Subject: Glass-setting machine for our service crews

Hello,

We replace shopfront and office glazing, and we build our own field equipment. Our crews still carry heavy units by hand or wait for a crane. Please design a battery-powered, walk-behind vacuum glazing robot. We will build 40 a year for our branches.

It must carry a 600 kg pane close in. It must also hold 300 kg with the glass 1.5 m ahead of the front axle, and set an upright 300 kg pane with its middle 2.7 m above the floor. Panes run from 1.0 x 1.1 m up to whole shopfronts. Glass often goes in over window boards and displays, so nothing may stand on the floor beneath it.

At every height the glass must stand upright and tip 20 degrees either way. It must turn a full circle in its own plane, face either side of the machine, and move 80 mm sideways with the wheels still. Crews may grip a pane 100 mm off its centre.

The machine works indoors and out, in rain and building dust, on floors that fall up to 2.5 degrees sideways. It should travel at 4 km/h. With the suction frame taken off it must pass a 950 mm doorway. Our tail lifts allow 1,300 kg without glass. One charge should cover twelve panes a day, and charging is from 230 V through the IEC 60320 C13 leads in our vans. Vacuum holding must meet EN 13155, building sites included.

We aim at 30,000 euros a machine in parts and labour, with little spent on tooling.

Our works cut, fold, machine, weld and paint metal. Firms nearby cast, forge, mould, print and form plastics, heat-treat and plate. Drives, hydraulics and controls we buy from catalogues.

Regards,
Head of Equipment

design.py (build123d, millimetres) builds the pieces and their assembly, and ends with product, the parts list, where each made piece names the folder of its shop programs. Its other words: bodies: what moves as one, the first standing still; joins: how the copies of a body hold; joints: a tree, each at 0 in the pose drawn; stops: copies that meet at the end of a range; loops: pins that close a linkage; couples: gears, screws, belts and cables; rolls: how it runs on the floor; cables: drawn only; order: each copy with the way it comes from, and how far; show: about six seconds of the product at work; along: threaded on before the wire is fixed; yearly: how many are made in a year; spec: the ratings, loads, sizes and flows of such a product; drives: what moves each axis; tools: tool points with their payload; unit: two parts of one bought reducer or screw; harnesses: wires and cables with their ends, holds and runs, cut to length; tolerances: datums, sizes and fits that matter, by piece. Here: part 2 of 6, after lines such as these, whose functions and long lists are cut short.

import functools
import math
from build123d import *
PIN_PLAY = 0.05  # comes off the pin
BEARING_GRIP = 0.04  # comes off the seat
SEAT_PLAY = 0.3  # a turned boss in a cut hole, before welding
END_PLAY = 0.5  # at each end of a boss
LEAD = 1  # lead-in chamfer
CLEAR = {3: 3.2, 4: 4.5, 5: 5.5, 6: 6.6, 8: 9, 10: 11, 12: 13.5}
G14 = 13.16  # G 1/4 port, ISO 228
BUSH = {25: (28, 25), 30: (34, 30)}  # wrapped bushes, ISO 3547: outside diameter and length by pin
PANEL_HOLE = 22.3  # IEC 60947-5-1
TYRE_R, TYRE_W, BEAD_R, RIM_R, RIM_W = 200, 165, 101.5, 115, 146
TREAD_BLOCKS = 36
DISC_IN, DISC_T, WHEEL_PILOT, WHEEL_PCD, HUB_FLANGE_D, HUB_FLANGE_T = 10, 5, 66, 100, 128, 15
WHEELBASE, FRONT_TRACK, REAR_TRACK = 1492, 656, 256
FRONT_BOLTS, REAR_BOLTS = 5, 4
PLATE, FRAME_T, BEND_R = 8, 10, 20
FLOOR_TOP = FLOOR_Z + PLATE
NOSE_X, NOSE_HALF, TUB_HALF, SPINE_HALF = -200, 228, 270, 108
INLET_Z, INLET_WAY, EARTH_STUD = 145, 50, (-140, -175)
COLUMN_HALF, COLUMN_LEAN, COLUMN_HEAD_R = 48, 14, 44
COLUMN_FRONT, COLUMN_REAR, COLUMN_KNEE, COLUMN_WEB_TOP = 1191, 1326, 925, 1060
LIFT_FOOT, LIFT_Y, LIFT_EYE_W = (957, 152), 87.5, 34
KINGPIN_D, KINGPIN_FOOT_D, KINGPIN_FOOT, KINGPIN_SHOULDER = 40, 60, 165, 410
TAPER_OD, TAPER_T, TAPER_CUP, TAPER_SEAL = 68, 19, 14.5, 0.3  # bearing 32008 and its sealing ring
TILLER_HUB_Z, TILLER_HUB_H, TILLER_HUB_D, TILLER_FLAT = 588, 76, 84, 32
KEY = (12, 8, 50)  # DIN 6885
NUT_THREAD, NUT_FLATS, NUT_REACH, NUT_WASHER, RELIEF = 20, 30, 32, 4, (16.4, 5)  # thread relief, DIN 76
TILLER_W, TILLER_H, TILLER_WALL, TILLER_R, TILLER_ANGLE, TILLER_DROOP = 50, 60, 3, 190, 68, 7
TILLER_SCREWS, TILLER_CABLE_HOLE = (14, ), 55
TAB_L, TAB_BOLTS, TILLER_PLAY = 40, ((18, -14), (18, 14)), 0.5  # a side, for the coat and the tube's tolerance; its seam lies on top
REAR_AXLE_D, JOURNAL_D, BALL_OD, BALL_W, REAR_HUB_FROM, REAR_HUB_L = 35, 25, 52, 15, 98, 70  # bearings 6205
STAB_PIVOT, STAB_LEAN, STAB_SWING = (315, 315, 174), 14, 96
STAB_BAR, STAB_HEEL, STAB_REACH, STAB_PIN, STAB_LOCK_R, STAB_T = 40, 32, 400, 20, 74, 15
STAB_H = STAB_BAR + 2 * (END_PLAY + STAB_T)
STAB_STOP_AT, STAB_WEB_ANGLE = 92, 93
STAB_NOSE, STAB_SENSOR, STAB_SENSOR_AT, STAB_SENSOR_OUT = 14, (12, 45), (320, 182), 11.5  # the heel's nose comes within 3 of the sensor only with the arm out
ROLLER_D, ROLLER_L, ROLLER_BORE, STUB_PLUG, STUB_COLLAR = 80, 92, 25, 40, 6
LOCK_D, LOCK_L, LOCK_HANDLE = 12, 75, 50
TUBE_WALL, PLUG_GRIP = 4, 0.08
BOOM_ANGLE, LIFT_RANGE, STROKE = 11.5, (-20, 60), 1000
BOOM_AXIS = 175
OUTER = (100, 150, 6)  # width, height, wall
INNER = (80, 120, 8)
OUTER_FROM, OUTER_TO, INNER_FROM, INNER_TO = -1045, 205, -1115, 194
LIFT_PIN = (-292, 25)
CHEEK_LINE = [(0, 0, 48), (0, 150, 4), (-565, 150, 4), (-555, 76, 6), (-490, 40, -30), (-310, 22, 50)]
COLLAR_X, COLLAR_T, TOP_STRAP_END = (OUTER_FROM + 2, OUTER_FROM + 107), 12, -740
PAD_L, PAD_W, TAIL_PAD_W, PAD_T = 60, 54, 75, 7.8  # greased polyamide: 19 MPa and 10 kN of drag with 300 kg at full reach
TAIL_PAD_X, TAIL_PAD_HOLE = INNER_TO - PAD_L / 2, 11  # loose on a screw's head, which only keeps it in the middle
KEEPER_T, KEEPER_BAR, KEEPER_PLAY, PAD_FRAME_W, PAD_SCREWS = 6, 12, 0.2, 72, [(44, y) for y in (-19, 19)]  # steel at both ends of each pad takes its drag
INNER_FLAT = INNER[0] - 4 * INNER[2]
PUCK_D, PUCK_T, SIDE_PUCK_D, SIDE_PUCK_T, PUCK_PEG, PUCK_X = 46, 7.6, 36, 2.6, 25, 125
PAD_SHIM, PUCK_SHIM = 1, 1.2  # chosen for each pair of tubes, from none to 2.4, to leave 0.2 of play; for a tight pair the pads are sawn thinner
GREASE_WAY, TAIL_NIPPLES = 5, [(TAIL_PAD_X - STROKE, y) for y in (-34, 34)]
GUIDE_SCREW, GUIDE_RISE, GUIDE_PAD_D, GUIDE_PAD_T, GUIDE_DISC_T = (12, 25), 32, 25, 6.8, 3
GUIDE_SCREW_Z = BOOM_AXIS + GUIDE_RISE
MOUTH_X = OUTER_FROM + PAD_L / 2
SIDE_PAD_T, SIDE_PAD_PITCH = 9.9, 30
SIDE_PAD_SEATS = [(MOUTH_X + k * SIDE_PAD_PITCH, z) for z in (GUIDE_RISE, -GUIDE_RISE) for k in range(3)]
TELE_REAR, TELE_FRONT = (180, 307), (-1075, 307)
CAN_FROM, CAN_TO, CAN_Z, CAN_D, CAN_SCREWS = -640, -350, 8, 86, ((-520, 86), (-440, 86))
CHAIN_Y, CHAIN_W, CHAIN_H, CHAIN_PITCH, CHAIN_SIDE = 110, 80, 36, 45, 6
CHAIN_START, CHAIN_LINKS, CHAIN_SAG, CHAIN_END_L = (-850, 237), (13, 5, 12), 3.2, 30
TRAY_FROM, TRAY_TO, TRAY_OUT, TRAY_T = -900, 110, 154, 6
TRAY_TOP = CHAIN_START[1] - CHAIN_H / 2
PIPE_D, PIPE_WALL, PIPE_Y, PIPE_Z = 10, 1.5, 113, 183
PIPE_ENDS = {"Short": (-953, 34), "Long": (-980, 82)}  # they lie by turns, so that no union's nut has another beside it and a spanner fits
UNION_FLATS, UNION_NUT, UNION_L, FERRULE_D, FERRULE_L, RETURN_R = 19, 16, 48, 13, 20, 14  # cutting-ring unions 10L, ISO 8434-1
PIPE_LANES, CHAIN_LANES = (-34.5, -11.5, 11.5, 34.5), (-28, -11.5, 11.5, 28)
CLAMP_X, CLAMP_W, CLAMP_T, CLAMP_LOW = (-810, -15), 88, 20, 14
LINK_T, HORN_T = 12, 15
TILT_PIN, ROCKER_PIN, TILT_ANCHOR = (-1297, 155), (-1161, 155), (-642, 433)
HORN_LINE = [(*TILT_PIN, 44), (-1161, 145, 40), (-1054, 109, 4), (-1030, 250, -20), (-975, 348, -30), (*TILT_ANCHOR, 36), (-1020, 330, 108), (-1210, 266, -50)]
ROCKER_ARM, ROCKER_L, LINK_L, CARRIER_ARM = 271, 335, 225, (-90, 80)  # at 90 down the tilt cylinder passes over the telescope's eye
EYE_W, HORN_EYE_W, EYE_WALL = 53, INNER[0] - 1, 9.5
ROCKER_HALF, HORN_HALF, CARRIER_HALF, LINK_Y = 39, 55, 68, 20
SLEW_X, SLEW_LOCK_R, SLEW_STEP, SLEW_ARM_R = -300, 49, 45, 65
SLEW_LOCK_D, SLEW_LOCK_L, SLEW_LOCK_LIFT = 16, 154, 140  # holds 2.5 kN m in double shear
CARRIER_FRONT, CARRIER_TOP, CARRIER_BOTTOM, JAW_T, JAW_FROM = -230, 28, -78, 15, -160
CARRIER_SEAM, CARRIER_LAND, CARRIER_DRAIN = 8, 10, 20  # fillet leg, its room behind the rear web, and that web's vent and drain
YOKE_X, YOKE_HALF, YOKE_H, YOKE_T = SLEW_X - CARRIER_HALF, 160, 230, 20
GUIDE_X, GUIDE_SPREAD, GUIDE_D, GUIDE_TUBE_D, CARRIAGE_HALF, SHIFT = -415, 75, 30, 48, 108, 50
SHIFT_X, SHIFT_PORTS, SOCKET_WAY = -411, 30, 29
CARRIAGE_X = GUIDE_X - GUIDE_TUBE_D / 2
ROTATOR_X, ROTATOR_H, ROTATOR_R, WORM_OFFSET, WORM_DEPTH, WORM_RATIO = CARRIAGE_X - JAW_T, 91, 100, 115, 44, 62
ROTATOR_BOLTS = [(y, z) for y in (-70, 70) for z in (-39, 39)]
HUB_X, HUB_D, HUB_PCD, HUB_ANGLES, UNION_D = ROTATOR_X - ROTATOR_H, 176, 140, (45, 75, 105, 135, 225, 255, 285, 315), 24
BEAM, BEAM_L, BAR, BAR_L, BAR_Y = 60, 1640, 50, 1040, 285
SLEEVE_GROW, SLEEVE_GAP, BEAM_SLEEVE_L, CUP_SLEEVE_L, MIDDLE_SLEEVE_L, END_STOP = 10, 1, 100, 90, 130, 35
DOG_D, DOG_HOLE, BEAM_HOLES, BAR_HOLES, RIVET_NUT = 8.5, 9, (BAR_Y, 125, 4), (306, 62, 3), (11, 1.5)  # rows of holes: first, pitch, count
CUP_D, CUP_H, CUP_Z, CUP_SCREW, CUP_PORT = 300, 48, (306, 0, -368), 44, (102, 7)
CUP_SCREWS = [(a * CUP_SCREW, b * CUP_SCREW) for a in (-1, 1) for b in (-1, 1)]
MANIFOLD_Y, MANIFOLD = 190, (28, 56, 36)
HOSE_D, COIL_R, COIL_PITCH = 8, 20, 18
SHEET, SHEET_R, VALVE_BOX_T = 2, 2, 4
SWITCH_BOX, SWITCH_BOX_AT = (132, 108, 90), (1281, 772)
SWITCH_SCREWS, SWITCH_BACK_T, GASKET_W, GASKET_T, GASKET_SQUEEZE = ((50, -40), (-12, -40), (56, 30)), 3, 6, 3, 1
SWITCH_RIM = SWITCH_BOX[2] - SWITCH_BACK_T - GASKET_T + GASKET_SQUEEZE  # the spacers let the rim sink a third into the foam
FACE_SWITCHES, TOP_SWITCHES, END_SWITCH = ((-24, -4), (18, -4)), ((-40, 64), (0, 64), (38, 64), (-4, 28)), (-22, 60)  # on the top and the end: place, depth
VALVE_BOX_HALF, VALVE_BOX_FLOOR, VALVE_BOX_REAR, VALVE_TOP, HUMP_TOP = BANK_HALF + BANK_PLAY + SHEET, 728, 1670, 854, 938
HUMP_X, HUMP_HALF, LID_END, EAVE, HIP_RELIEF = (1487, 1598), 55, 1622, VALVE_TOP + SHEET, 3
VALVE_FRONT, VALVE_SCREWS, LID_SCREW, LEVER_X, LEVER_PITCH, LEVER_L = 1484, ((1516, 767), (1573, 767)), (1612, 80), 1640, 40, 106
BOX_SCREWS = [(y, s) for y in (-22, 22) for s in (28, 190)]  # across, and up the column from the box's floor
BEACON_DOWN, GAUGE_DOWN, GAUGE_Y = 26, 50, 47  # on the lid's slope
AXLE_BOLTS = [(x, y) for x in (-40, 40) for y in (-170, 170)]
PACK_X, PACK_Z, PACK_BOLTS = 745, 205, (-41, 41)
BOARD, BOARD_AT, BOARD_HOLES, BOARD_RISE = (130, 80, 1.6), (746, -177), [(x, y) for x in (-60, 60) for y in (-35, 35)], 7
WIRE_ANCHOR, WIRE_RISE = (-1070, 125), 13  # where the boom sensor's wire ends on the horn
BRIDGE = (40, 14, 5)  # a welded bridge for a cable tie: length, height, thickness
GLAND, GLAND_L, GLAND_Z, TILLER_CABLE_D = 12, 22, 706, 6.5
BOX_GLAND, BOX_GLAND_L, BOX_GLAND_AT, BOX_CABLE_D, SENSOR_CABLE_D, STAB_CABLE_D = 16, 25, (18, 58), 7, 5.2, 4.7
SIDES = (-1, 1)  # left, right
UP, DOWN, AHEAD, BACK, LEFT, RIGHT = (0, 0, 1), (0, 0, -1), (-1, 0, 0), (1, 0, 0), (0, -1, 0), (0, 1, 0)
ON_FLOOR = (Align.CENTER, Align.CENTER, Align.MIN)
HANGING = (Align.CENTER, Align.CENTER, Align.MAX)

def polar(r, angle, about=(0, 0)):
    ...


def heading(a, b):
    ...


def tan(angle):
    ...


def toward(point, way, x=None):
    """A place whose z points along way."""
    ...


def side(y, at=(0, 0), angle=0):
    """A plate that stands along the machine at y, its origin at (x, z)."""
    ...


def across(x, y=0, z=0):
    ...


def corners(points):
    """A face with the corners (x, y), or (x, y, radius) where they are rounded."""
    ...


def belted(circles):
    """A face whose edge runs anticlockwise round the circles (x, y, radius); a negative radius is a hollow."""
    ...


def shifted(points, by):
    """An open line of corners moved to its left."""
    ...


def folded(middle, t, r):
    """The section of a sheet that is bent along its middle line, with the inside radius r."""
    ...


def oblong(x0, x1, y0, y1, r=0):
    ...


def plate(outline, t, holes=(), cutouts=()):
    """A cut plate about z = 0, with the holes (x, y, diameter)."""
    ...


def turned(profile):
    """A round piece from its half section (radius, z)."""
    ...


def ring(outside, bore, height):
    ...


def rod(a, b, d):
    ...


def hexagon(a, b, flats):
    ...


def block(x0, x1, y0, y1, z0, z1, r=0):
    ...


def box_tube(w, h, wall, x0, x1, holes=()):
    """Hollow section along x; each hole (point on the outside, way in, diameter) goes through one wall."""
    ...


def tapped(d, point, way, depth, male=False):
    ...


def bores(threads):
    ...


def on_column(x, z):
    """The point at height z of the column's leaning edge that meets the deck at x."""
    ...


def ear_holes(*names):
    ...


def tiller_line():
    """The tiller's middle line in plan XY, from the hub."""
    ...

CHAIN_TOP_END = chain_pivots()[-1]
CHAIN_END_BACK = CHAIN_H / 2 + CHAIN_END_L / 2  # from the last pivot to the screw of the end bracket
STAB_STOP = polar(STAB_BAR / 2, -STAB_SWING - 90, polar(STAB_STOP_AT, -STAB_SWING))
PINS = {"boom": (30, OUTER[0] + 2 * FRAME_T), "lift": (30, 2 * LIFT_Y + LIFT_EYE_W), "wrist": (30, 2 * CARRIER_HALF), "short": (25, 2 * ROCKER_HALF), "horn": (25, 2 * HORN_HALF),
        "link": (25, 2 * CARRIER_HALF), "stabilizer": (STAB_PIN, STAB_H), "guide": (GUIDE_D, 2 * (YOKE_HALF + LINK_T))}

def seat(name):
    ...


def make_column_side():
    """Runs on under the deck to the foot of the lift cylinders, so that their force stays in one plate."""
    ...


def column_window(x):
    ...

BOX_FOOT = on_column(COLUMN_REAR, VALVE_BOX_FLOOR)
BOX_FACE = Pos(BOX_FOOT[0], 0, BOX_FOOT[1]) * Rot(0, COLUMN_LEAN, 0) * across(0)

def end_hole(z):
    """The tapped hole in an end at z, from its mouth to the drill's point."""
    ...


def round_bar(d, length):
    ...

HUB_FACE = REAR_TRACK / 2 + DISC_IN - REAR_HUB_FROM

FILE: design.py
def make_rear_hub():
    r, flange, seat_r, neck, back = WHEEL_PILOT / 2 - 0.1, HUB_FLANGE_D / 2, (BALL_OD - BEARING_GRIP) / 2, BALL_OD / 2 - 3, HUB_FACE - HUB_FLANGE_T
    with BuildPart() as part:
        add(turned([(seat_r + LEAD, 0), (r - LEAD, 0), (r, LEAD), (r, back), (flange - LEAD, back), (flange, back + LEAD), (flange, HUB_FACE - LEAD), (flange - LEAD, HUB_FACE), (r, HUB_FACE),
                    (r, REAR_HUB_L - LEAD), (r - LEAD, REAR_HUB_L), (seat_r + LEAD, REAR_HUB_L), (seat_r, REAR_HUB_L - LEAD), (seat_r, REAR_HUB_L - BALL_W), (neck, REAR_HUB_L - BALL_W),
                    (neck, BALL_W), (seat_r, BALL_W), (seat_r, LEAD)]))
        with PolarLocations(WHEEL_PCD / 2, REAR_BOLTS):
            Cylinder(6, REAR_HUB_L, align=ON_FLOOR, mode=Mode.SUBTRACT)
    return part.part


def make_bearing_spacer():
    return ring(JOURNAL_D + 7, JOURNAL_D + 1, REAR_HUB_L - 2 * BALL_W)


def make_axle_washer():
    """Bears on the inner ring alone"""
    return ring(JOURNAL_D + 7, NUT_THREAD + 1, NUT_WASHER)


def make_tiller_hub():
    r, bore = TILLER_HUB_D / 2, (KINGPIN_D + PIN_PLAY) / 2
    with BuildPart() as part:
        add(turned([(bore + LEAD, 0), (r - LEAD, 0), (r, LEAD), (r, TILLER_HUB_H - LEAD), (r - LEAD, TILLER_HUB_H), (bore + LEAD, TILLER_HUB_H), (bore, TILLER_HUB_H - LEAD), (bore, LEAD)]))
        add(block(TILLER_FLAT, r, -r, r, 0, TILLER_HUB_H), mode=Mode.SUBTRACT)
        add(block(-KEY[0] / 2, KEY[0] / 2, -KINGPIN_D / 2 - 3.3, 0, 0, TILLER_HUB_H), mode=Mode.SUBTRACT)
    return part.part


def make_tiller_tab():
    """Lies inside the tiller's wall and takes its bolts"""
    half = TILLER_H / 2 - 2 * TILLER_WALL
    return plate(corners([(0, -half), (TAB_L, -half, 4), (TAB_L, half, 4), (0, half)]), FRAME_T, [(*p, 10) for p in TAB_BOLTS])


def make_tiller():
    path, end = tiller_line()
    with BuildPart() as part:
        with BuildSketch(Plane.YZ):
            RectangleRounded(TILLER_H, TILLER_W, 2 * TILLER_WALL)
            RectangleRounded(TILLER_H - 2 * TILLER_WALL, TILLER_W - 2 * TILLER_WALL, TILLER_WALL, mode=Mode.SUBTRACT)
        sweep(path=path)
        with Locations(*[end - Vector(*polar(x, -TILLER_DROOP)) for x in TILLER_SCREWS]):
            Cylinder(CLEAR[8] / 2, TILLER_W, mode=Mode.SUBTRACT)
        with Locations(*TAB_BOLTS):
            Cylinder(CLEAR[10] / 2, TILLER_W, mode=Mode.SUBTRACT)
        with Locations(toward((TILLER_CABLE_HOLE, 0, 0), RIGHT)):
            Cylinder(GLAND / 2, TILLER_H, align=ON_FLOOR, mode=Mode.SUBTRACT)
    return part.part


# Stabilizers

STAB_PLATE_Z = (STAB_H - STAB_T) / 2


def to_tub(z):
    """From the stabilizer's leaning pivot to the tub's side, at z along the pivot."""
    return (STAB_PIVOT[1] - TUB_HALF) / math.cos(math.radians(STAB_LEAN)) + z * tan(STAB_LEAN)


def stabilizer_plate(z):
    back, reach = to_tub(z - STAB_T / 2), STAB_LOCK_R + 22
    holes = [(0, 0, STAB_PIN)] + [(*polar(STAB_LOCK_R, a), LOCK_D + 0.2) for a in (0, -STAB_SWING)]
    return plate(corners([(-55, back), (-55, -reach, 25), (25, -reach, 20), (reach, -20, 20), (reach, back)]), STAB_T, holes)


def make_upper_stabilizer_plate():
    return stabilizer_plate(STAB_PLATE_Z)


def make_lower_stabilizer_plate():
    return stabilizer_plate(-STAB_PLATE_Z)


def make_stabilizer_gusset():
    """Makes a channel of the two plates; its outer edge stops the arm."""
    half = STAB_H / 2 - STAB_T
    return plate(corners([(0, half), (0, -half), *[((to_tub(z) - STAB_STOP[1]) / math.sin(math.radians(STAB_WEB_ANGLE)), z) for z in (-half, half)]]), STAB_T)


def make_stabilizer_arm():
    """Solid: it bears 8.9 kN at the roller, where a 5 degree slope asks 5.3"""
    r = ROLLER_BORE / 2
    with BuildPart() as part:
        with BuildSketch(Plane.YZ.offset(-STAB_HEEL)):
            Rectangle(STAB_BAR, STAB_BAR)
        extrude(amount=STAB_HEEL + STAB_REACH)
        chamfer(part.edges().filter_by(Axis.Z).group_by(Axis.X)[0], (STAB_BAR - STAB_NOSE) / 2)
        for x, d in ((0, STAB_PIN + 0.2), (STAB_LOCK_R, LOCK_D + 0.5)):
            with Locations((x, 0)):
                Cylinder(d / 2, STAB_BAR, mode=Mode.SUBTRACT)
        add(across(STAB_REACH) * turned([(0, 0), (r, 0), (r, -STUB_PLUG - LEAD), (0, -STUB_PLUG - LEAD - r * tan(31))]), mode=Mode.SUBTRACT)
    return part.part


STUB_END = STUB_COLLAR + ROLLER_L + 2 * END_PLAY


def make_roller_stub():
    collar, r = STAB_BAR / 2 - 0.5, ROLLER_BORE / 2 - 0.15
    return turned([(0, -STUB_PLUG), (r - LEAD, -STUB_PLUG), (r, LEAD - STUB_PLUG), (r, 0), (collar, 0), (collar, STUB_COLLAR), (r, STUB_COLLAR), (r, STUB_END - LEAD), (r - LEAD, STUB_END), *end_hole(STUB_END)])


def make_roller():
    r, bore = ROLLER_D / 2, ROLLER_BORE / 2
    return turned([(bore + LEAD, 0), (r - 8, 0), (r, 8), (r, ROLLER_L - 8), (r - 8, ROLLER_L), (bore + LEAD, ROLLER_L), (bore, ROLLER_L - LEAD), (bore, LEAD)])


# Controls on the column

def make_switch_box():
    """The face lies on z = 0; top and bottom fold back toward the column."""
    w, h, _ = SWITCH_BOX
    half, (gland_x, gland_depth) = (h - SHEET) / 2, BOX_GLAND_AT
    with BuildPart() as part:
        with BuildSketch(Plane.YZ):
            add(folded([(-half, -SWITCH_RIM), (-half, -SHEET / 2), (half, -SHEET / 2), (half, -SWITCH_RIM)], SHEET, SHEET_R))
        extrude(amount=w / 2 - SHEET, both=True)
        for places, d in ((SWITCH_SCREWS, CLEAR[6]), (FACE_SWITCHES, PANEL_HOLE), ([toward((x, half, -depth), RIGHT) for x, depth in TOP_SWITCHES], PANEL_HOLE),
                          ([toward((gland_x, -half, -gland_depth), RIGHT)], BOX_GLAND + 0.3)):
            with Locations(*places):
                Cylinder(d / 2, 2 * SHEET, mode=Mode.SUBTRACT)
    return part.part


def switch_box_end(holes=()):
    half, r = SWITCH_BOX[1] / 2, SHEET + SHEET_R
    return plate(corners([(-half, -SWITCH_RIM), (half, -SWITCH_RIM), (half, 0, r), (-half, 0, r)]), SHEET, holes)


def make_switch_box_front():
    return switch_box_end([(END_SWITCH[0], -END_SWITCH[1], PANEL_HOLE)])


def make_switch_box_rear():
    return switch_box_end()


def switch_box_rim(out):
    w, h = ((size - SHEET) / 2 + out for size in SWITCH_BOX[:2])
    return oblong(-w, w, -h, h, 3)


def make_switch_box_back():
    return plate(switch_box_rim(GASKET_W / 2), SWITCH_BACK_T, [(*p, CLEAR[6]) for p in SWITCH_SCREWS])


def make_switch_box_gasket():
    return plate(switch_box_rim(GASKET_W / 2), GASKET_T, cutouts=[switch_box_rim(-GASKET_W / 2)])


def make_switch_box_spacer():
    return ring(PIPE_D, PIPE_D - 2 * PIPE_WALL, SWITCH_BOX[2] - SWITCH_BACK_T - SHEET)


def make_left_column_side():
    with BuildPart() as part:
        add(make_column_side())
        with Locations(*[Pos(*SWITCH_BOX_AT) * Rot(0, 0, -COLUMN_LEAN) * Pos(*p) for p in SWITCH_SCREWS]):
            Cylinder(3, FRAME_T, mode=Mode.SUBTRACT)
    return part.part


def make_valve_box():
    with BuildPart() as part:
        with BuildSketch(Plane.XZ):
            add(folded(shifted([on_column(COLUMN_REAR, HUMP_TOP - SHEET), BOX_FOOT, (VALVE_BOX_REAR, VALVE_BOX_FLOOR), (VALVE_BOX_REAR, EAVE)], VALVE_BOX_T / 2), VALVE_BOX_T, VALVE_BOX_T))
        extrude(amount=VALVE_BOX_HALF - SHEET, both=True)
        extrude(column_window(COLUMN_REAR), amount=VALVE_BOX_T + 1, both=True, mode=Mode.SUBTRACT)
        with BuildSketch(Plane(BOX_FACE)):
            low, high = (math.dist(BOX_FOOT, on_column(COLUMN_REAR, z)) for z in (EAVE, HUMP_TOP))
            add([corners([(s * (VALVE_BOX_HALF - SHEET), low), (s * VALVE_BOX_HALF, high), (s * (HUMP_HALF - 2 * SHEET), high)]) for s in SIDES])
        extrude(amount=VALVE_BOX_T + 1, both=True, mode=Mode.SUBTRACT)
        with Locations(*[BOX_FACE * Pos(*p) for p in BOX_SCREWS]):
            Cylinder(CLEAR[8] / 2, 3 * VALVE_BOX_T, mode=Mode.SUBTRACT)
    return part.part


def make_valve_box_side():
    line = [(*BOX_FOOT, 2 * VALVE_BOX_T), (VALVE_BOX_REAR, VALVE_BOX_FLOOR, 2 * VALVE_BOX_T), (VALVE_BOX_REAR, EAVE, 3), on_column(COLUMN_REAR, EAVE)]
    return plate(corners(line), SHEET, [(*p, CLEAR[8]) for p in VALVE_SCREWS])


def make_tie_bridge():
    x, high, t = BRIDGE[0] / 2, *BRIDGE[1:]
    return plate(corners([(-x, 0), (-x / 2, 0), (-x / 2, high - 6, 2), (x / 2, high - 6, 2), (x / 2, 0), (x, 0), (x, high, 4), (-x, high, 4)]), t)


LID_SLOPE = Pos(HUMP_X[0], 0, HUMP_TOP) * Rot(0, -heading((HUMP_X[0], HUMP_TOP), (HUMP_X[1], EAVE)), 0)
BEACON, GAUGES = LID_SLOPE * Pos(BEACON_DOWN, 0), [LID_SLOPE * Pos(GAUGE_DOWN, s * GAUGE_Y) for s in SIDES]


def on_hip(z, s=1):
    """The point at height z where the lid's slope meets its cheek on side s."""
    drop, fall = HUMP_TOP - z, HUMP_TOP - EAVE
    return Vector(HUMP_X[0] + (HUMP_X[1] - HUMP_X[0]) * drop / fall, s * (HUMP_HALF + (VALVE_BOX_HALF - HUMP_HALF) * drop / (fall - SHEET)), z)


def facet(points):
    """The sheet under a sloping face."""
    face = Face(Wire.make_polygon(points))
    return Solid.extrude(face, face.normal_at() * -math.copysign(SHEET, face.normal_at().Z))


def make_valve_box_lid():
    """One blank, whose two hips close as its cheeks and its slope are folded down."""
    front, high, low = on_column(COLUMN_REAR, HUMP_TOP), HUMP_TOP - HIP_RELIEF, EAVE + SHEET
    knee, apron = on_hip(low + SHEET), [(HUMP_X[1], EAVE), (LID_END, EAVE)]
    with BuildPart() as part:
        for line, half in (([front, (HUMP_X[0], HUMP_TOP), *apron], HUMP_HALF - HIP_RELIEF), ([(knee.X, knee.Z), *apron], knee.Y - SHEET)):
            with BuildSketch(Plane.XZ):
                add(folded(shifted(line, -SHEET / 2), SHEET, SHEET_R))
            extrude(amount=half, both=True)
        add(facet([on_hip(z, s) - (0, s * SHEET, 0) for s in SIDES for z in (high, knee.Z)[::s]]))
        with BuildSketch(Plane.YZ.offset(front[0])):
            add(folded(shifted([(-VALVE_BOX_HALF, low), (-HUMP_HALF, HUMP_TOP), (HUMP_HALF, HUMP_TOP), (VALVE_BOX_HALF, low)], -SHEET / 2), SHEET, SHEET_R))
        extrude(amount=HUMP_X[0] - HIP_RELIEF - front[0])
        for s in SIDES:
            top, foot = (on_hip(z, s) - (SHEET, 0, 0) for z in (high, low))
            add(facet([top, foot, (on_column(COLUMN_REAR, low)[0], foot.Y, low), (front[0], top.Y, high)]))
        with Locations(*[(LID_SCREW[0], s * LID_SCREW[1], VALVE_TOP) for s in SIDES]):
            Cylinder(CLEAR[6] / 2, 3 * SHEET, mode=Mode.SUBTRACT)
        with Locations(BEACON, *GAUGES):
            Cylinder(PANEL_HOLE / 2, 3 * SHEET, mode=Mode.SUBTRACT)
    return part.part


def make_vacuum_board():
    w, h, t = BOARD
    with BuildPart() as part:
        with BuildSketch():
            Rectangle(w, h)
            with Locations(*BOARD_HOLES):
                Circle(CLEAR[3] / 2, mode=Mode.SUBTRACT)
        extrude(amount=t)
    return part.part


# Boom

def make_outer_boom():
    w, h, wall = OUTER
    holes = [((MOUTH_X + x, y, s * h / 2), (0, 0, -s), CLEAR[8]) for x, y in PAD_SCREWS for s in SIDES] + [((x, s * w / 2, z), (0, -s, 0), GUIDE_PAD_D + 0.5) for x, z in SIDE_PAD_SEATS for s in SIDES]
    holes += [((MOUTH_X, 0, -h / 2), UP, GREASE_WAY)] + [((*p, h / 2), DOWN, GREASE_WAY) for p in TAIL_NIPPLES]
    return box_tube(w, h, wall, OUTER_FROM, OUTER_TO, holes)


PUCK_HOLES = [((PUCK_X, 0, -INNER[1] / 2), UP, PUCK_PEG)] + [((TAIL_PAD_X, s * INNER[0] / 2, 0), (0, -s, 0), PUCK_PEG) for s in SIDES]


def make_inner_boom():
    return box_tube(*INNER, INNER_FROM, INNER_TO, PUCK_HOLES + [((TAIL_PAD_X, 0, INNER[1] / 2), DOWN, 6)])


def make_inner_boom_end():
    """Keeps the tube square under its pad, and rises behind the pad as its keeper"""
    w, h = INNER[0] / 2 - 5, INNER[1] / 2 - 5
    half = [(w, -h, 11), (w, h, 10), (INNER_FLAT / 2, h), (INNER_FLAT / 2, INNER[1] / 2 + KEEPER_T, 1)]
    return plate(corners(half + [(-p[0], *p[1:]) for p in half[::-1]]), TRAY_T, [(0, 14 - h, 10)])


def make_tail_keeper():
    return plate(oblong(-KEEPER_BAR, 0, -INNER_FLAT / 2, INNER_FLAT / 2, 1), KEEPER_T)


def make_pad_frame():
    """Slides into the mouth with a pad and its shim in the window, and is screwed to the tube's wall."""
    x, y = PAD_L / 2 + KEEPER_PLAY, PAD_W / 2 + KEEPER_PLAY
    return plate(oblong(-x - KEEPER_BAR, PAD_SCREWS[0][0] + KEEPER_BAR, -PAD_FRAME_W / 2, PAD_FRAME_W / 2, 4), KEEPER_T, [(*p, 8) for p in PAD_SCREWS], [oblong(-x, x, -y, y)])


def cheek(holes=()):
    return plate(belted(CHEEK_LINE), FRAME_T, [(0, 0, PINS["boom"][0]), (*LIFT_PIN, seat("lift")), *[(*p, CLEAR[8]) for p in CAN_SCREWS], *holes])


def make_boom_cheek():
    return cheek()


def make_right_boom_cheek():
    return cheek(ear_holes("sensor"))


def make_mouth_plate():
    reach = OUTER[1] / 2 + COLLAR_T
    return plate(oblong(*COLLAR_X, BOOM_AXIS - reach, BOOM_AXIS + reach, 4), COLLAR_T, [(MOUTH_X, GUIDE_SCREW_Z, GUIDE_SCREW[0])])


def mouth_strap(end, nipples):
    """Two straps and two plates close a collar round the mouth, whose pad bears 55 kN at full reach."""
    return plate(oblong(COLLAR_X[0], end, -OUTER[0] / 2, OUTER[0] / 2), COLLAR_T, [(MOUTH_X + x, y, CLEAR[8]) for x, y in PAD_SCREWS] + [(*p, 6) for p in nipples])


def make_lower_mouth_strap():
    return mouth_strap(COLLAR_X[1], [(MOUTH_X, 0)])


def make_upper_mouth_strap():
    """Runs on over the place where the tail's pad bears at full reach"""
    return mouth_strap(TOP_STRAP_END, TAIL_NIPPLES)


def make_boom_end():
    w, h = OUTER[0] / 2 - 2, OUTER[1] / 2 - 2
    return plate(oblong(-w, w, -h, h, 8), TRAY_T, [(0, 14 - h, 10)])  # drain and vent


def make_cylinder_lug():
    top = BOOM_AXIS + OUTER[1] / 2
    return plate(belted([(TELE_REAR[0] - 130, top, 0), (OUTER_TO, top, 0), (*TELE_REAR, 29), (TELE_REAR[0] - 50, TELE_REAR[1] - 14, -20), (TELE_REAR[0] - 130, top + 8, 0)]), LINK_T, [(*TELE_REAR, PINS["short"][0])])


def make_chain_tray():
    holes = [(x, PIPE_Y, 6) for x in CLAMP_X] + [(CHAIN_START[0] - CHAIN_END_BACK, CHAIN_Y, CLEAR[6])]
    return plate(corners([(TRAY_FROM, OUTER[0] / 2), (TRAY_TO, OUTER[0] / 2), (TRAY_TO, TRAY_OUT, 10), (TRAY_FROM, TRAY_OUT, 3)]), TRAY_T, holes)


def make_chain_bracket():
    end = CHAIN_TOP_END[0] - CHAIN_H / 2
    line = [(-1105, HORN_HALF), (-1015, HORN_HALF), (-985, CHAIN_Y - CHAIN_W / 2, 10), (end, CHAIN_Y - CHAIN_W / 2, 3), (end, TRAY_OUT, 3), (-1040, TRAY_OUT, 20), (-1105, HORN_HALF + 20, 10)]
    return plate(corners(line), TRAY_T, [(CHAIN_TOP_END[0] - CHAIN_END_BACK, CHAIN_Y, CLEAR[6])])


def pipe_clamp(low, high):
    with BuildPart() as part:
        add(plate(oblong(-CLAMP_W / 2, CLAMP_W / 2, low, high), CLAMP_T, [(y, 0, PIPE_D) for y in PIPE_LANES]))
        with Locations(toward((0, 0, 0), RIGHT)):
            Cylinder(CLEAR[6] / 2, CHAIN_W, mode=Mode.SUBTRACT)
    return part.part


def make_pipe_saddle():
    return pipe_clamp(0.5, TRAY_TOP - TRAY_T - PIPE_Z)


def make_pipe_clamp():
    return pipe_clamp(-CLAMP_LOW, -0.5)


def boom_pipe(front, rear):
    return ring(PIPE_D, PIPE_D - 2 * PIPE_WALL, rear - front)


def make_short_boom_pipe():
    return boom_pipe(*PIPE_ENDS["Short"])


def make_long_boom_pipe():
    return boom_pipe(*PIPE_ENDS["Long"])


def pad(wide, t, hole):
    return plate(oblong(-PAD_L / 2, PAD_L / 2, -wide / 2, wide / 2), t, [(0, 0, hole)])


def make_wear_pad():
    return pad(PAD_W, PAD_T, GREASE_WAY)


def make_pad_shim():
    return pad(PAD_W, PAD_SHIM, GREASE_WAY)


def make_tail_pad():
    return pad(TAIL_PAD_W, PAD_T, TAIL_PAD_HOLE)


def make_tail_shim():
    return pad(TAIL_PAD_W, PAD_SHIM, TAIL_PAD_HOLE)


def slug(t):
    with BuildPart() as part:
        Cylinder(GUIDE_PAD_D / 2, t, align=HANGING)
    return part.part


def make_side_pad():
    return slug(SIDE_PAD_T)


def make_guide_pad():
    return slug(GUIDE_PAD_T)


def make_guide_disc():
    """Spreads the guide screw's push over its pad"""
    return slug(GUIDE_DISC_T)


def puck(d, t):
    r, peg = d / 2, PUCK_PEG / 2 - 0.05
    return turned([(0, -t), (r - LEAD, -t), (r, LEAD - t), (r, 0), (peg, 0), (peg, INNER[2] - LEAD), (peg - LEAD, INNER[2]), (0, INNER[2])])


def make_wear_puck():
    return puck(PUCK_D, PUCK_T)


def make_side_puck():
    return puck(SIDE_PUCK_D, SIDE_PUCK_T)


# Wrist

def horn(holes=()):
    d = PINS["horn"][0]
    return plate(belted(HORN_LINE), HORN_T, [(*TILT_PIN, seat("tilt")), (*ROCKER_PIN, d), (*TILT_ANCHOR, d), (*TELE_FRONT, d), *holes])


def make_horn_plate():
    return horn()

def make_right_horn_plate():
    return horn([(*WIRE_ANCHOR, 8)])


def make_rocker_plate():
    d = PINS["short"][0]
    return plate(belted([(0, 0, 34), (ROCKER_ARM - 40, -8, 34), (ROCKER_L, 0, 30)]), LINK_T, [(0, 0, seat("rocker")), (ROCKER_ARM, 0, d), (ROCKER_L, 0, d)])


def make_link_plate():
    return plate(belted([(0, 0, 31), (LINK_L, 0, 31)]), FRAME_T, [(0, 0, seat("lower link")), (LINK_L, 0, seat("upper link"))])


def make_carrier_side():
    line = [(0, 0, 46), (*CARRIER_ARM, 33), (JAW_FROM + 12, CARRIER_TOP, 0), (CARRIER_FRONT, CARRIER_TOP, 0), (CARRIER_FRONT, CARRIER_BOTTOM, 0), (JAW_FROM + 30, CARRIER_BOTTOM + 60, 60)]
    return plate(belted(line), LINK_T, [(0, 0, PINS["wrist"][0]), (*CARRIER_ARM, PINS["link"][0])])


def make_carrier_web():
    return plate(oblong(LINK_T - CARRIER_HALF, CARRIER_HALF - LINK_T, CARRIER_BOTTOM, CARRIER_TOP), FRAME_T)


def make_rear_carrier_web():
    """Shuts the carrier's box against the twist of a slewed pane. Its corners clear the lugs' inner seams"""
    y, top = CARRIER_HALF - LINK_T - SEAT_PLAY / 2, CARRIER_TOP - SEAT_PLAY / 2
    half = [(y - CARRIER_SEAM, CARRIER_BOTTOM), (y, CARRIER_BOTTOM + CARRIER_SEAM), (y, top - CARRIER_SEAM), (y - CARRIER_SEAM, top)]
    return plate(corners(half + [(-a, b) for a, b in half[::-1]]), FRAME_T, [(0, CARRIER_BOTTOM, CARRIER_DRAIN)])


def make_slew_lug():
    half = CARRIER_HALF - 4
    line = [(JAW_FROM, -half, 0), (JAW_FROM, half, 0), (CARRIER_FRONT - 10, half - 30, 30), (SLEW_X, 0, 42), (CARRIER_FRONT - 10, 30 - half, 30)]
    return plate(belted(line), JAW_T, [(SLEW_X, 0, PINS["wrist"][0]), (SLEW_X + SLEW_LOCK_R, 0, SLEW_LOCK_D + 0.25)])


def slew_arm(holes):
    return plate(belted([(-CARRIER_HALF, -SLEW_ARM_R - 2, 0), (0, 0, SLEW_ARM_R), (-CARRIER_HALF, SLEW_ARM_R + 2, 0)]), LINK_T, [(0, 0, seat("slew"))] + holes)


def make_index_plate():
    return slew_arm([(*polar(SLEW_LOCK_R, a), SLEW_LOCK_D + 0.5) for a in range(-90, 91, SLEW_STEP)])


def make_yoke_back():
    return plate(oblong(-YOKE_HALF - LINK_T, YOKE_HALF + LINK_T, -YOKE_H / 2 + 10, YOKE_H / 2 + 16, 4), YOKE_T)


def make_yoke_end():
    back = YOKE_X - YOKE_T
    line = [(back, -GUIDE_SPREAD - 30, 0), (back, GUIDE_SPREAD + 30, 0), (GUIDE_X, GUIDE_SPREAD, 29), (GUIDE_X, -GUIDE_SPREAD, 29)]
    return plate(belted(line), LINK_T, [(GUIDE_X, s * GUIDE_SPREAD, GUIDE_D) for s in SIDES] + [(SHIFT_X, s * SHIFT_PORTS, SOCKET_WAY) for s in SIDES] + [(SHIFT_X, 0, CLEAR[12])])


def make_carriage_plate():
    return plate(oblong(-CARRIAGE_HALF, CARRIAGE_HALF, -ROTATOR_R - 4, ROTATOR_R + 4, 15), JAW_T, [(*p, CLEAR[12]) for p in ROTATOR_BOLTS])


def make_shift_lug():
    return plate(belted([(CARRIAGE_X, -28, 0), (SHIFT_X, 0, 21), (CARRIAGE_X, 28, 0)]), LINK_T, [(SHIFT_X, 0, CLEAR[12])])


# Cup frame

def make_hub_plate():
    with BuildPart() as part:
        with BuildSketch():
            Circle(HUB_D / 2)
            Circle(UNION_D / 2 + 0.25, mode=Mode.SUBTRACT)
            with Locations(*[polar(HUB_PCD / 2, a) for a in HUB_ANGLES]):
                Circle(CLEAR[12] / 2, mode=Mode.SUBTRACT)
        extrude(amount=LINK_T / 2, both=True)
    return part.part


MANIFOLD_SCREW = 18


def dog_holes(size, first, pitch, count):
    """The point of a clamp lever's screw enters one of these, so that no sleeve hangs on friction alone."""
    return [(s * (first + k * pitch), size / 2) for s in SIDES for k in range(count)]


def make_crossbeam():
    holes = [((0, 0, s * BEAM / 2), (0, 0, -s), UNION_D + 1) for s in SIDES] + [((s * (BEAM_L / 2 - END_STOP), 0, BEAM / 2), DOWN, RIVET_NUT[0]) for s in SIDES]
    holes += [((s * MANIFOLD_Y + k * MANIFOLD_SCREW, 10 * k, -BEAM / 2), UP, 4) for s in SIDES for k in SIDES] + [((x, y, 0), LEFT, DOG_HOLE) for x, y in dog_holes(BEAM, *BEAM_HOLES)]
    return box_tube(BEAM, BEAM, TUBE_WALL, -BEAM_L / 2, BEAM_L / 2, holes)


def make_cup_bar():
    holes = [((s * (BAR_L / 2 - END_STOP), BAR / 2, 0), LEFT, RIVET_NUT[0]) for s in SIDES] + [((x, 0, z), DOWN, DOG_HOLE) for x, z in dog_holes(BAR, *BAR_HOLES)]
    return box_tube(BAR, BAR, TUBE_WALL, -BAR_L / 2, BAR_L / 2, holes)


def sleeve(over, length, clamped=True):
    size = over + SLEEVE_GROW
    return box_tube(size, size, TUBE_WALL, -length / 2, length / 2, [((0, 0, size / 2), DOWN, CLEAR[12])] if clamped else [])


def make_beam_sleeve():
    return sleeve(BEAM, BEAM_SLEEVE_L)


def make_cup_sleeve():
    return sleeve(BAR, CUP_SLEEVE_L)


def make_middle_sleeve():
    return sleeve(BAR, MIDDLE_SLEEVE_L, clamped=False)


def make_cup_mount():
    half = CUP_SCREW + 14
    return plate(oblong(-half, half, -half, half, 14), FRAME_T, [(*p, CLEAR[8]) for p in CUP_SCREWS])


# Standard parts

def screw(name):
    """ISO 4762 cap screws, ISO 7380 button heads and ISO 4017 hexagon bolts."""
    kind, size = name.split(" M")
    d, length = map(int, size.split("x"))
    with BuildPart() as part:
        Cylinder(d / 2, length, align=HANGING)
        if kind == "ISO4017":
            flats, high = {8: (13, 5.3), 10: (16, 6.4), 12: (18, 7.5)}[d]
            with BuildSketch():
                RegularPolygon(flats / 2, 6, major_radius=False)
            extrude(amount=high)
            return part.part
        if kind == "ISO4762":
            head, key = {3: (5.5, 2.5), 4: (7, 3), 5: (8.5, 4), 6: (10, 5), 8: (13, 6), 10: (16, 8), 12: (18, 10)}[d]
            high = d
            Cylinder(head / 2, high, align=ON_FLOOR)
        else:
            high, key = 0.55 * d, d / 2 + 1
            add(turned([(0, 0), (0.875 * d, 0), (0.875 * d, 0.1 * d), (0.7 * d, 0.35 * d), (0.45 * d, high), (0, high)]))
        with BuildSketch(Plane.XY.offset(high)):
            RegularPolygon(key / 2, 6, major_radius=False)
        extrude(amount=-0.55 * high, mode=Mode.SUBTRACT)
    return part.part


def nut(d, flats, high, collar=0):
    with BuildPart() as part:
        with BuildSketch():
            RegularPolygon(flats / 2, 6, major_radius=False)
        extrude(amount=high)
        Cylinder(flats / 2 - 1, high + collar, align=ON_FLOOR)
        Cylinder(d / 2, high + collar, align=ON_FLOOR, mode=Mode.SUBTRACT)
    return part.part


def make_guide_screw():
    with BuildPart() as part:
        add(round_bar(*GUIDE_SCREW))
        with BuildSketch(Plane.XY.offset(GUIDE_SCREW[1] / 2)):
            RegularPolygon(3, 6, major_radius=False)
        extrude(amount=-6, mode=Mode.SUBTRACT)
    return part.part


def make_taper_cup():
    return turned([(28.3, 0), (TAPER_OD / 2 - 1, 0), (TAPER_OD / 2, 1), (TAPER_OD / 2, TAPER_CUP), (31.9, TAPER_CUP)])


def make_taper_cone():
    return turned([(KINGPIN_D / 2, 0), (24, 0), (28.5, 1), (31.85, TAPER_CUP), (27, TAPER_T), (KINGPIN_D / 2 + 1, TAPER_T), (KINGPIN_D / 2, TAPER_T - 1)])


def bearing_ring(bore, outside):
    return turned([(bore / 2, 0, 1), (outside / 2, 0, 1), (outside / 2, BALL_W, 1), (bore / 2, BALL_W, 1)])


def make_key():
    with BuildPart() as part:
        with BuildSketch():
            SlotOverall(KEY[2], KEY[0], rotation=90)
        extrude(amount=KEY[1])
    return part.part


def make_linch_ring():
    with BuildPart() as part:
        with Locations(Pos(0, 0, 4.5) * Rot(6.5, 0, 0) * side(0, (0, -22.3))):
            Torus(22.3, 1.2)
    return part.part


def make_linch_pin():
    with BuildPart() as part:
        Cylinder(3, 42, align=HANGING)
        Cylinder(5.25, 9, align=ON_FLOOR)
        add(make_linch_ring(), mode=Mode.SUBTRACT)
    return part.part


def make_clamp_lever():
    with BuildPart() as part:
        add(turned([(0, -24), (DOG_D / 2 - 1, -24), (DOG_D / 2, -23), (DOG_D / 2, -20), (6, -20), (6, 0), (9.5, 0), (9.5, 10), (12.5, 10), (11.5, 36, 3), (0, 36)]))
        with BuildSketch(Plane.XZ):
            add(belted([(6, 26, 8), (86, 46, 6)]))
        extrude(amount=6, both=True)
    return part.part


def tube_plug(size):
    """Three ribs, 1 mm over the bore as sold, are drawn as the tube bends them back."""
    bore = size - 2 * TUBE_WALL
    with BuildPart() as part:
        with BuildSketch():
            RectangleRounded(size, size, 2 * TUBE_WALL)
        extrude(amount=4)
        with BuildSketch():
            RectangleRounded(bore - 5, bore - 5, TUBE_WALL)
        extrude(amount=-16)
        with BuildSketch(*[Plane.XY.offset(z) for z in (-5, -10, -15)]):
            RectangleRounded(bore + PLUG_GRIP, bore + PLUG_GRIP, TUBE_WALL + 1)
        extrude(amount=1.5)
        Box(bore - 9, bore - 9, 16, align=HANGING, mode=Mode.SUBTRACT)
    return part.part


def make_rivet_nut():
    """The bead that setting raises behind the wall is left off"""
    d, flange = RIVET_NUT
    return turned([(4, -15), (d / 2, -15), (d / 2, 0), (7.5, 0), (7.5, flange), (4, flange)])


def make_slew_lock_pin():
    """Two balls spring out under the lower lug until the button is pressed; they are drawn pressed in"""
    r = (SLEW_LOCK_D - PIN_PLAY) / 2
    return turned([(0, -SLEW_LOCK_L), (r - 2, -SLEW_LOCK_L), (r, 4 - SLEW_LOCK_L), (r, 0), (13, 0), (13, 6), (10, 12), (10, 26), (17, 32), (17, 36), (6, 36), (6, 42, 2), (0, 42)])


def make_lock_pin():
    """Locks under the lower plate by two balls, which are drawn pressed in"""
    r = (LOCK_D - PIN_PLAY) / 2
    return unit([turned([(0, -LOCK_L), (r - 2, -LOCK_L), (r, 4 - LOCK_L), (r, 0), (10, 0), (10, 22, 2), (4, 22), (4, 27, 1), (0, 27)]), block(0, LOCK_HANDLE, -7, 7, 9, 20, 3)])


def make_inlet_cap():
    r = INLET_WAY / 2
    return turned([(0, 0), (r - 3, 0), (r - 3, -PLATE - 3), (r, -PLATE - 3), (r + 0.8, -PLATE), (r, -PLATE), (r, 0), (r + 5, 0), (r + 4, 3), (0, 3)])


def hexagon_cap(flats, outside, high):
    with BuildPart() as part:
        add(turned([(0, END_PLAY), (outside / 2, END_PLAY), (outside / 2 - 2, high, high / 4), (0, high)]))
        with BuildSketch():
            RegularPolygon((flats - PLUG_GRIP) / 2, 6, major_radius=False)
        extrude(amount=high - 5, mode=Mode.SUBTRACT)
    return part.part


NIPPLE_HEAD = [(2.45, 4.4), (2.45, 5.8), (3.25, 6.8), (3.25, 7.9), (1.6, 10.5), (0, 10.5)]  # DIN 71412


def make_grease_nipple():
    return unit([turned([(0, -5.5), (3, -5.5), (3, 3), *NIPPLE_HEAD]), hexagon((0, 0, 0), (0, 0, 3), 7)], hollows=[rod((0, 0, -5.5), (0, 0, 3), 2.5)])


def make_nipple_cap():
    return turned([*NIPPLE_HEAD[::-1], (6, 4.4), (6, 6), (5, 6), (5, 13, 2), (0, 13)])


def make_kingpin_seal():
    lip = TAPER_OD / 2 - 1.2
    line = [(KINGPIN_D / 2 + 0.05, TAPER_T), (28, TAPER_T), (lip, TAPER_CUP + 2), (lip, TAPER_CUP + 0.05)]
    return turned(line + shifted(line, TAPER_SEAL)[::-1])


def make_tank_plug():
    with BuildPart() as part:
        Cylinder(G14 / 2, 8, align=HANGING)
        Cylinder(9, 4, align=ON_FLOOR)
    return part.part


def cable_gland(thread, flats, length, cable):
    neck, cap = 0.4 * flats, flats / 2 + 1
    return unit([rod((0, 0, -8), (0, 0, 0), thread), hexagon((0, 0, 0), (0, 0, 3.5), flats), turned([(0, 0), (neck, 0), (neck, 5.5), (cap, 5.5), (cap, length - 6), (neck, length), (0, length)])],
                hollows=[rod((0, 0, -8), (0, 0, length), cable)])


def make_wire_anchor():
    with BuildPart() as part:
        add([rod((0, 0, -12), (0, 0, WIRE_RISE), 8), hexagon((0, 0, 0), (0, 0, 4), 11)])
        with Locations((0, 0, WIRE_RISE)):
            Sphere(6.5)
    return part.part


ELBOW_MOUTH, RETURN_MOUTH, UNION_BORE = (30, 0, 38), (FERRULE_L, 0, CHAIN_START[1] - PIPE_Z), 5


def make_port_elbow():
    """A socket tightens its stud in the port; the elbow's nut stands clear of the yoke's end."""
    x, _, z = ELBOW_MOUTH
    return unit([rod((0, 0, -8), (0, 0, z + 7), G14), hexagon((0, 0, 0), (0, 0, 8), UNION_FLATS), hexagon((0, 0, LINK_T + 2), (0, 0, LINK_T + 2 + UNION_NUT), UNION_FLATS),
                 rod((0, 0, z), ELBOW_MOUTH, PIPE_D), rod((x - FERRULE_L, 0, z), ELBOW_MOUTH, FERRULE_D)])


def make_pipe_union():
    """About the pipe's end, with the hose toward +x."""
    nuts = [hexagon((x, 0, 0), (x + long, 0, 0), flats) for x, long, flats in ((-UNION_NUT, UNION_NUT, UNION_FLATS), (2, 6, 17), (10, UNION_NUT, UNION_FLATS))]
    return unit([*nuts, rod((0, 0, 0), (UNION_L, 0, 0), FERRULE_D)], hollows=[rod((-UNION_NUT, 0, 0), (0, 0, 0), PIPE_D), rod((0, 0, 0), (UNION_L, 0, 0), UNION_BORE)])


def make_return_union():
    """About the pipe's end; it turns the oil up and back into the energy chain."""
    x, rise = -RETURN_R, RETURN_MOUTH[2]
    with BuildPart() as part:
        add([hexagon((0, 0, 0), (UNION_NUT, 0, 0), UNION_FLATS), block(x - 8, 1, -7, 7, -7, 7, 2), rod((x, 0, 0), (x, 0, 14), FERRULE_D), hexagon((x, 0, 14), (x, 0, 14 + UNION_NUT), UNION_FLATS),
             rod((0, 0, rise), RETURN_MOUTH, FERRULE_D)])
        for d, mode in ((HOSE_D, Mode.ADD), (UNION_BORE, Mode.SUBTRACT)):
            with BuildLine(Plane.XZ):
                FilletPolyline((x, 0), (x, rise), (FERRULE_L, rise), radius=RETURN_R)
            with BuildSketch(Plane(origin=(x, 0, 0))):
                Circle(d / 2)
            sweep(mode=mode)
        add([rod((0, 0, 0), (UNION_NUT, 0, 0), PIPE_D), rod((x - 4, 0, 0), (0, 0, 0), PIPE_D - 2 * PIPE_WALL)], mode=Mode.SUBTRACT)
    return part.part


# Bought units

# Deutsch DT sockets: pins, middle of the mouth, way out, way along the pins
SOCKETS = {"controller": (8, (15, 10, 44), UP, BACK), "tiller": (8, (15, 45, 44), UP, BACK), "fuse": (12, (18, 0, 50), UP, RIGHT), "relay": (4, (-18, -20, 50), UP, RIGHT),
           "backup": (4, (0, 0, 55), UP, BACK), "stabilizers": (6, (18, 48, 42), UP, BACK), "contactor": (2, (-14, 22, 36), RIGHT, BACK),
           "receiver": (12, (0, -48, 42), UP, BACK), "coils": (12, (0, -16, 42), UP, BACK), "spools": (8, (0, 16, 42), UP, BACK), "reach": (4, (-18, 48, 42), UP, BACK), "sensor": (4, (15, 45, 28), RIGHT, BACK),
           "charger": (3, (0, 60, 70), UP, BACK), "axle": (6, (105, 95, 325), UP, BACK), "pack": (2, (PACK_X + 35, -178, PACK_Z + 76), BACK, RIGHT),
           "valve": (12, (0, 25, 22), RIGHT, BACK), "bank": (12, (VALVE_FRONT, -40, 778), AHEAD, RIGHT), "levers": (8, (VALVE_FRONT, -80, 778), AHEAD, RIGHT)}


def sockets(*names):
    """The room for each plug, round the socket's contact carrier."""
    return [toward(at, out, row) * plate(oblong(-3.5 - 1.125 * pins, 3.5 + 1.125 * pins, -8.25, 8.25, 2), 29, cutouts=[oblong(-pins, pins, -2, 2)]) for pins, at, out, row in map(SOCKETS.get, names)]


def unit(solids, threads=(), hollows=()):
    with BuildPart() as part:
        add(solids)
        if threads or hollows:
            add([*bores(threads), *hollows], mode=Mode.SUBTRACT)
    return part.part


def make_tyre():
    w, lip = TYRE_W / 2, RIM_W / 2 - 3
    half = [(BEAD_R, lip - 14), (BEAD_R, lip), (RIM_R + 1, lip), (140, w + 2, 50), (TYRE_R - 5, w - 4, 24)]
    for z in (44, 16):
        half += [(TYRE_R - z / 16 + 1, z + 2.5), (TYRE_R - 8, z + 2), (TYRE_R - 8, z - 2), (TYRE_R - z / 16 + 1, z - 2.5)]
    air = [(TYRE_R - 22, 20 - w, 20), (TYRE_R - 22, w - 20, 20)]
    with BuildPart() as part:
        add(turned(half + [(p[0], -p[1], *p[2:]) for p in half[::-1]] + air))
        for z, wide, step in ((0, 32, 0.5), (54, 76, 0), (-54, 76, 0)):
            with Locations(*[Rot(0, 0, 360 * (k + step) / TREAD_BLOCKS) * Pos(TYRE_R + 3 - abs(z) / 9, 0, z) * Rot(0, -z / 6, 0) for k in range(TREAD_BLOCKS)]):
                Box(20, 8, wide, mode=Mode.SUBTRACT)
    return part.part


def rim(bolts):
    w, well = RIM_W / 2, 86
    outside = [(well + 3, 28), (well + 9, 32), (well + 9, 46), (BEAD_R, 50), (BEAD_R, w - 3), (RIM_R, w - 3), (RIM_R, w), (BEAD_R - 3, w, 4), (BEAD_R - 3, 52), (well + 6, 48), (well + 6, 34), (well, 30)]
    with BuildPart() as part:
        add(turned([(p[0], -p[1], *p[2:]) for p in outside[::-1]] + outside + [(well, DISC_IN + DISC_T, 8), (WHEEL_PILOT / 2, DISC_IN + DISC_T), (WHEEL_PILOT / 2, DISC_IN), (well, DISC_IN)]))
        with PolarLocations(WHEEL_PCD / 2, bolts):
            Cylinder(CLEAR[12] / 2, RIM_W, mode=Mode.SUBTRACT)
        add(rod((*polar(well, 140), 28), (*polar(well - 14, 140), 58), 8))  # valve
    return part.part


MOTOR_AT, MOTOR_STUDS = (105, 255), (20, 55)
AXLE_THREADS = [tapped(12, (*p, FLOOR_TOP), UP, 22) for p in AXLE_BOLTS]


def make_transaxle():
    (x, z), end = MOTOR_AT, FRONT_TRACK / 2 - 8
    solids = [rod((0, -end, TYRE_R), (0, end, TYRE_R), 60), side(-60) * plate(belted([(0, TYRE_R, 85), (x, z, 66)]), 70), rod((x, -30, z), (x, 160, z), 124), rod((x, 150, z), (x, 200, z), 100)]
    solids += [block(-55, 55, s * 170 - 20, s * 170 + 20, FLOOR_TOP, TYRE_R - 10) for s in SIDES] + [block(x - 25, x + 25, -10, 120, z + 40, z + 70, 3)]
    solids += [rod((x, y, z + 60), (x, y, z + 84), 6) for y in MOTOR_STUDS]
    return unit(solids, AXLE_THREADS, [rod((0, s * 128, TYRE_R), (0, s * end, TYRE_R), 35.1) for s in SIDES] + sockets("axle"))


def make_half_shaft():
    back = DISC_IN - HUB_FLANGE_T
    with BuildPart() as part:
        add(turned([(0, -200), (17.5, -200), (17.5, back), (HUB_FLANGE_D / 2, back), (HUB_FLANGE_D / 2, DISC_IN), (WHEEL_PILOT / 2 - 0.1, DISC_IN), (WHEEL_PILOT / 2 - 0.1, 20), (22, 22), (20, 44, 4), (0, 44)]))
        with PolarLocations(WHEEL_PCD / 2, FRONT_BOLTS):
            Cylinder(6, 4 * HUB_FLANGE_T, mode=Mode.SUBTRACT)
    return part.part


# Cylinders: bore, rod, pin, eye width, closed length, stroke, barrel length from its pin. Their ends are the axes' stops
CYLINDERS = {"lift": (55, 30, 30, LIFT_EYE_W, 897, 368, 486), "telescope": (55, 40, 25, EYE_W, TELE_REAR[0] - TELE_FRONT[0], STROKE, 1140), "tilt": (70, 30, 25, HORN_EYE_W, 491, 328, 450)}
CYLINDER_BASE, PISTON_L, BARREL_WALL = 45, 30, {"lift": 5, "telescope": 4, "tilt": 4}
TELE_PORT_TURN = 35  # the front port lies aside, out of the tilt cylinder's way, and still passes between the horns
PORTS = {"lift": [((462, s * 36, 0), (0, -s, 0)) for s in SIDES], "telescope": [((x, *polar(38, angle)), (0, *polar(-1, angle))) for x, angle in ((80, 90), (1090, 90 + TELE_PORT_TURN))],
         "tilt": [((x, 0, 46), DOWN) for x in (58, 425)]}
EYE_NIPPLES = {name: toward((0, 0, 0), out) * Pos(0, 0, CYLINDERS[name][2] / 2 + EYE_WALL + 1) for name, out in (("telescope", AHEAD), ("tilt", (-1, 0, 2)))}
EYE_THREADS = {name: [tapped(6, place.position, -place.position.normalized(), 8)] for name, place in EYE_NIPPLES.items()}


def eye(pin_d, width):
    return rod((0, -width / 2, 0), (0, width / 2, 0), pin_d + 2 * EYE_WALL)


def eye_bore(pin_d, width):
    return rod((0, -width, 0), (0, width, 0), BUSH[pin_d][0])


def greased(name, part):
    """An eye with a seat for a nipple, whose grease comes out between the two bushes."""
    with BuildPart() as drilled:
        add(part)
        with Locations(EYE_NIPPLES[name]):
            Cylinder(6, 4, align=HANGING)
            Cylinder(3, EYE_WALL + 1, align=HANGING, mode=Mode.SUBTRACT)
    return drilled.part


def port_threads(name, male=False):
    return [tapped(G14, point, into, 9 - male, male) for point, into in PORTS[name]]


def barrel(name, fittings=()):
    bore, rod_d, pin_d, width, _, stroke, front = CYLINDERS[name]
    solids = [eye(pin_d, width), rod((0, 0, 0), (CYLINDER_BASE, 0, 0), rod_d), rod((32, 0, 0), (front, 0, 0), bore + 2 * BARREL_WALL[name]), *fittings]
    solids += [rod((point[0], 0, 0), point, 20) for point, _ in PORTS[name]]
    return unit(solids, port_threads(name), [rod((CYLINDER_BASE, 0, 0), (CYLINDER_BASE + PISTON_L + stroke, 0, 0), bore), rod((2 * CYLINDER_BASE, 0, 0), (front, 0, 0), rod_d + 0.1), eye_bore(pin_d, width)])


def piston_rod(name, width, covered=0):
    """About its eye, with the piston toward -x; where a sleeve covers its end, the sleeve carries the eye."""
    bore, rod_d, pin_d, _, length, _, _ = CYLINDERS[name]
    tail = CYLINDER_BASE - length
    solids = [rod((tail, 0, 0), (tail + PISTON_L, 0, 0), bore - 0.1), rod((tail, 0, 0), (-covered, 0, 0), rod_d)]
    return unit(solids) if covered else unit(solids + [eye(pin_d, width)], hollows=[eye_bore(pin_d, width)])


ROD_SLEEVE_L, ROD_SCREWED, CROSS_PIPE = 345, 60, (435, 38)


def make_lift_rod_end():
    _, rod_d, pin_d, width, *_ = CYLINDERS["lift"]
    return unit([eye(pin_d, width), rod((-ROD_SLEEVE_L, 0, 0), (-28, 0, 0), rod_d + 7), rod((-30, 0, 0), (0, 0, 0), rod_d)],
                hollows=[eye_bore(pin_d, width), rod((-ROD_SLEEVE_L, 0, 0), (ROD_SCREWED - ROD_SLEEVE_L, 0, 0), rod_d)])


def make_lift_barrel():
    top, z = CROSS_PIPE
    return barrel("lift", [rod((x, 0, 0), (x, 0, z + 8), 20) for x in (70, top)] + [rod((70, 0, z), (top, 0, z), PIPE_D)])


LIFT_VALVE_AT = (440, -30)
LIFT_VALVE_THREADS = [tapped(G14, (x, y + into[1] * LIFT_Y, z), into, 8, True) for (x, y, z), into in PORTS["lift"]]
ROD_THREADS = [[tapped(30, (-ROD_SLEEVE_L, 0, 0), BACK, ROD_SCREWED, male)] for male in (True, False)]


def make_lift_valve():
    half, (x, z), (cross_x, cross_z), end = abs(LIFT_VALVE_THREADS[0]["from"][1]), LIFT_VALVE_AT, CROSS_PIPE, LIFT_Y - 10
    cross = [rod((cross_x, -end, cross_z), (cross_x, end, cross_z), PIPE_D), rod((cross_x, 0, 0), (cross_x, 0, cross_z + 8), 16)]
    cross += [hexagon((cross_x, s * y, cross_z), (cross_x, s * (y - UNION_NUT), cross_z), UNION_FLATS) for s in SIDES for y in (end - 12, 26)]
    lowering_knob = [rod((x + 22, 0, 0), (x + 22, 0, 40), 10), rod((x + 22, 0, 40), (x + 22, 0, 52), 24)]
    return unit([block(x - 25, x + 35, -half, half, z, 18, 2), *bores(LIFT_VALVE_THREADS), *cross, *lowering_knob] + [rod((x, s * 28, -8), (x + 58, s * 28, -8), 24) for s in SIDES])


TELE_PORT, TELE_PIPE_BENDS = (40, 54), (950, 1030)


def make_telescope_valve():
    (x, z), (*_, top), (far, *_) = TELE_PORT, *[point for point, _ in PORTS["telescope"]]
    lane, aside = top + 6, Rot(TELE_PORT_TURN, 0, 0)
    with BuildPart() as pipe:
        with BuildLine():
            FilletPolyline((x + 80, 0, lane), (TELE_PIPE_BENDS[0], 0, lane), *[(at, *polar(lane, 90 + TELE_PORT_TURN)) for at in (TELE_PIPE_BENDS[1], far)], radius=3 * PIPE_D)
        with BuildSketch(Plane(origin=(x + 80, 0, lane), z_dir=BACK)):
            Circle(PIPE_D / 2)
        sweep()
    *nuts, front_nut = [hexagon((at, 0, lane), (at + UNION_NUT, 0, lane), UNION_FLATS) for at in (x + 88, 215, 235, 255, far - 28)]
    return unit([block(x, x + 85, -20, 20, top, z + 14, 2), *bores(port_threads("telescope", True)), pipe.part, *nuts, aside * front_nut, aside * rod((far, 0, top), (far, 0, top + 12), 18)])


TILT_PORTS = ((256, -11, 172), (166, 11, 172))


def make_tilt_valve():
    solids = [block(120, 250, -22, 22, 92, 128, 3), rod((95, 0, 108), (285, 0, 108), 22)]
    for mouth, y, z in TILT_PORTS:
        x = mouth - ELBOW_MOUTH[0]
        solids += [rod((x, y, 120), (x, y, z + 7), G14), hexagon((x, y, 138), (x, y, 138 + UNION_NUT), UNION_FLATS), rod((x, y, z), (mouth, y, z), PIPE_D), rod((mouth - FERRULE_L, y, z), (mouth, y, z), FERRULE_D)]
    for ((port, _, top), _), post in zip(PORTS["tilt"], (175, 228)):
        solids += [rod((port, 0, top), (port, 0, top + 18), 20), rod((port, 0, top + 9), (post, 0, top + 9), 10), rod((post, 0, top), (post, 0, 100), 14)]
    return unit(solids + bores(port_threads("tilt", True)))
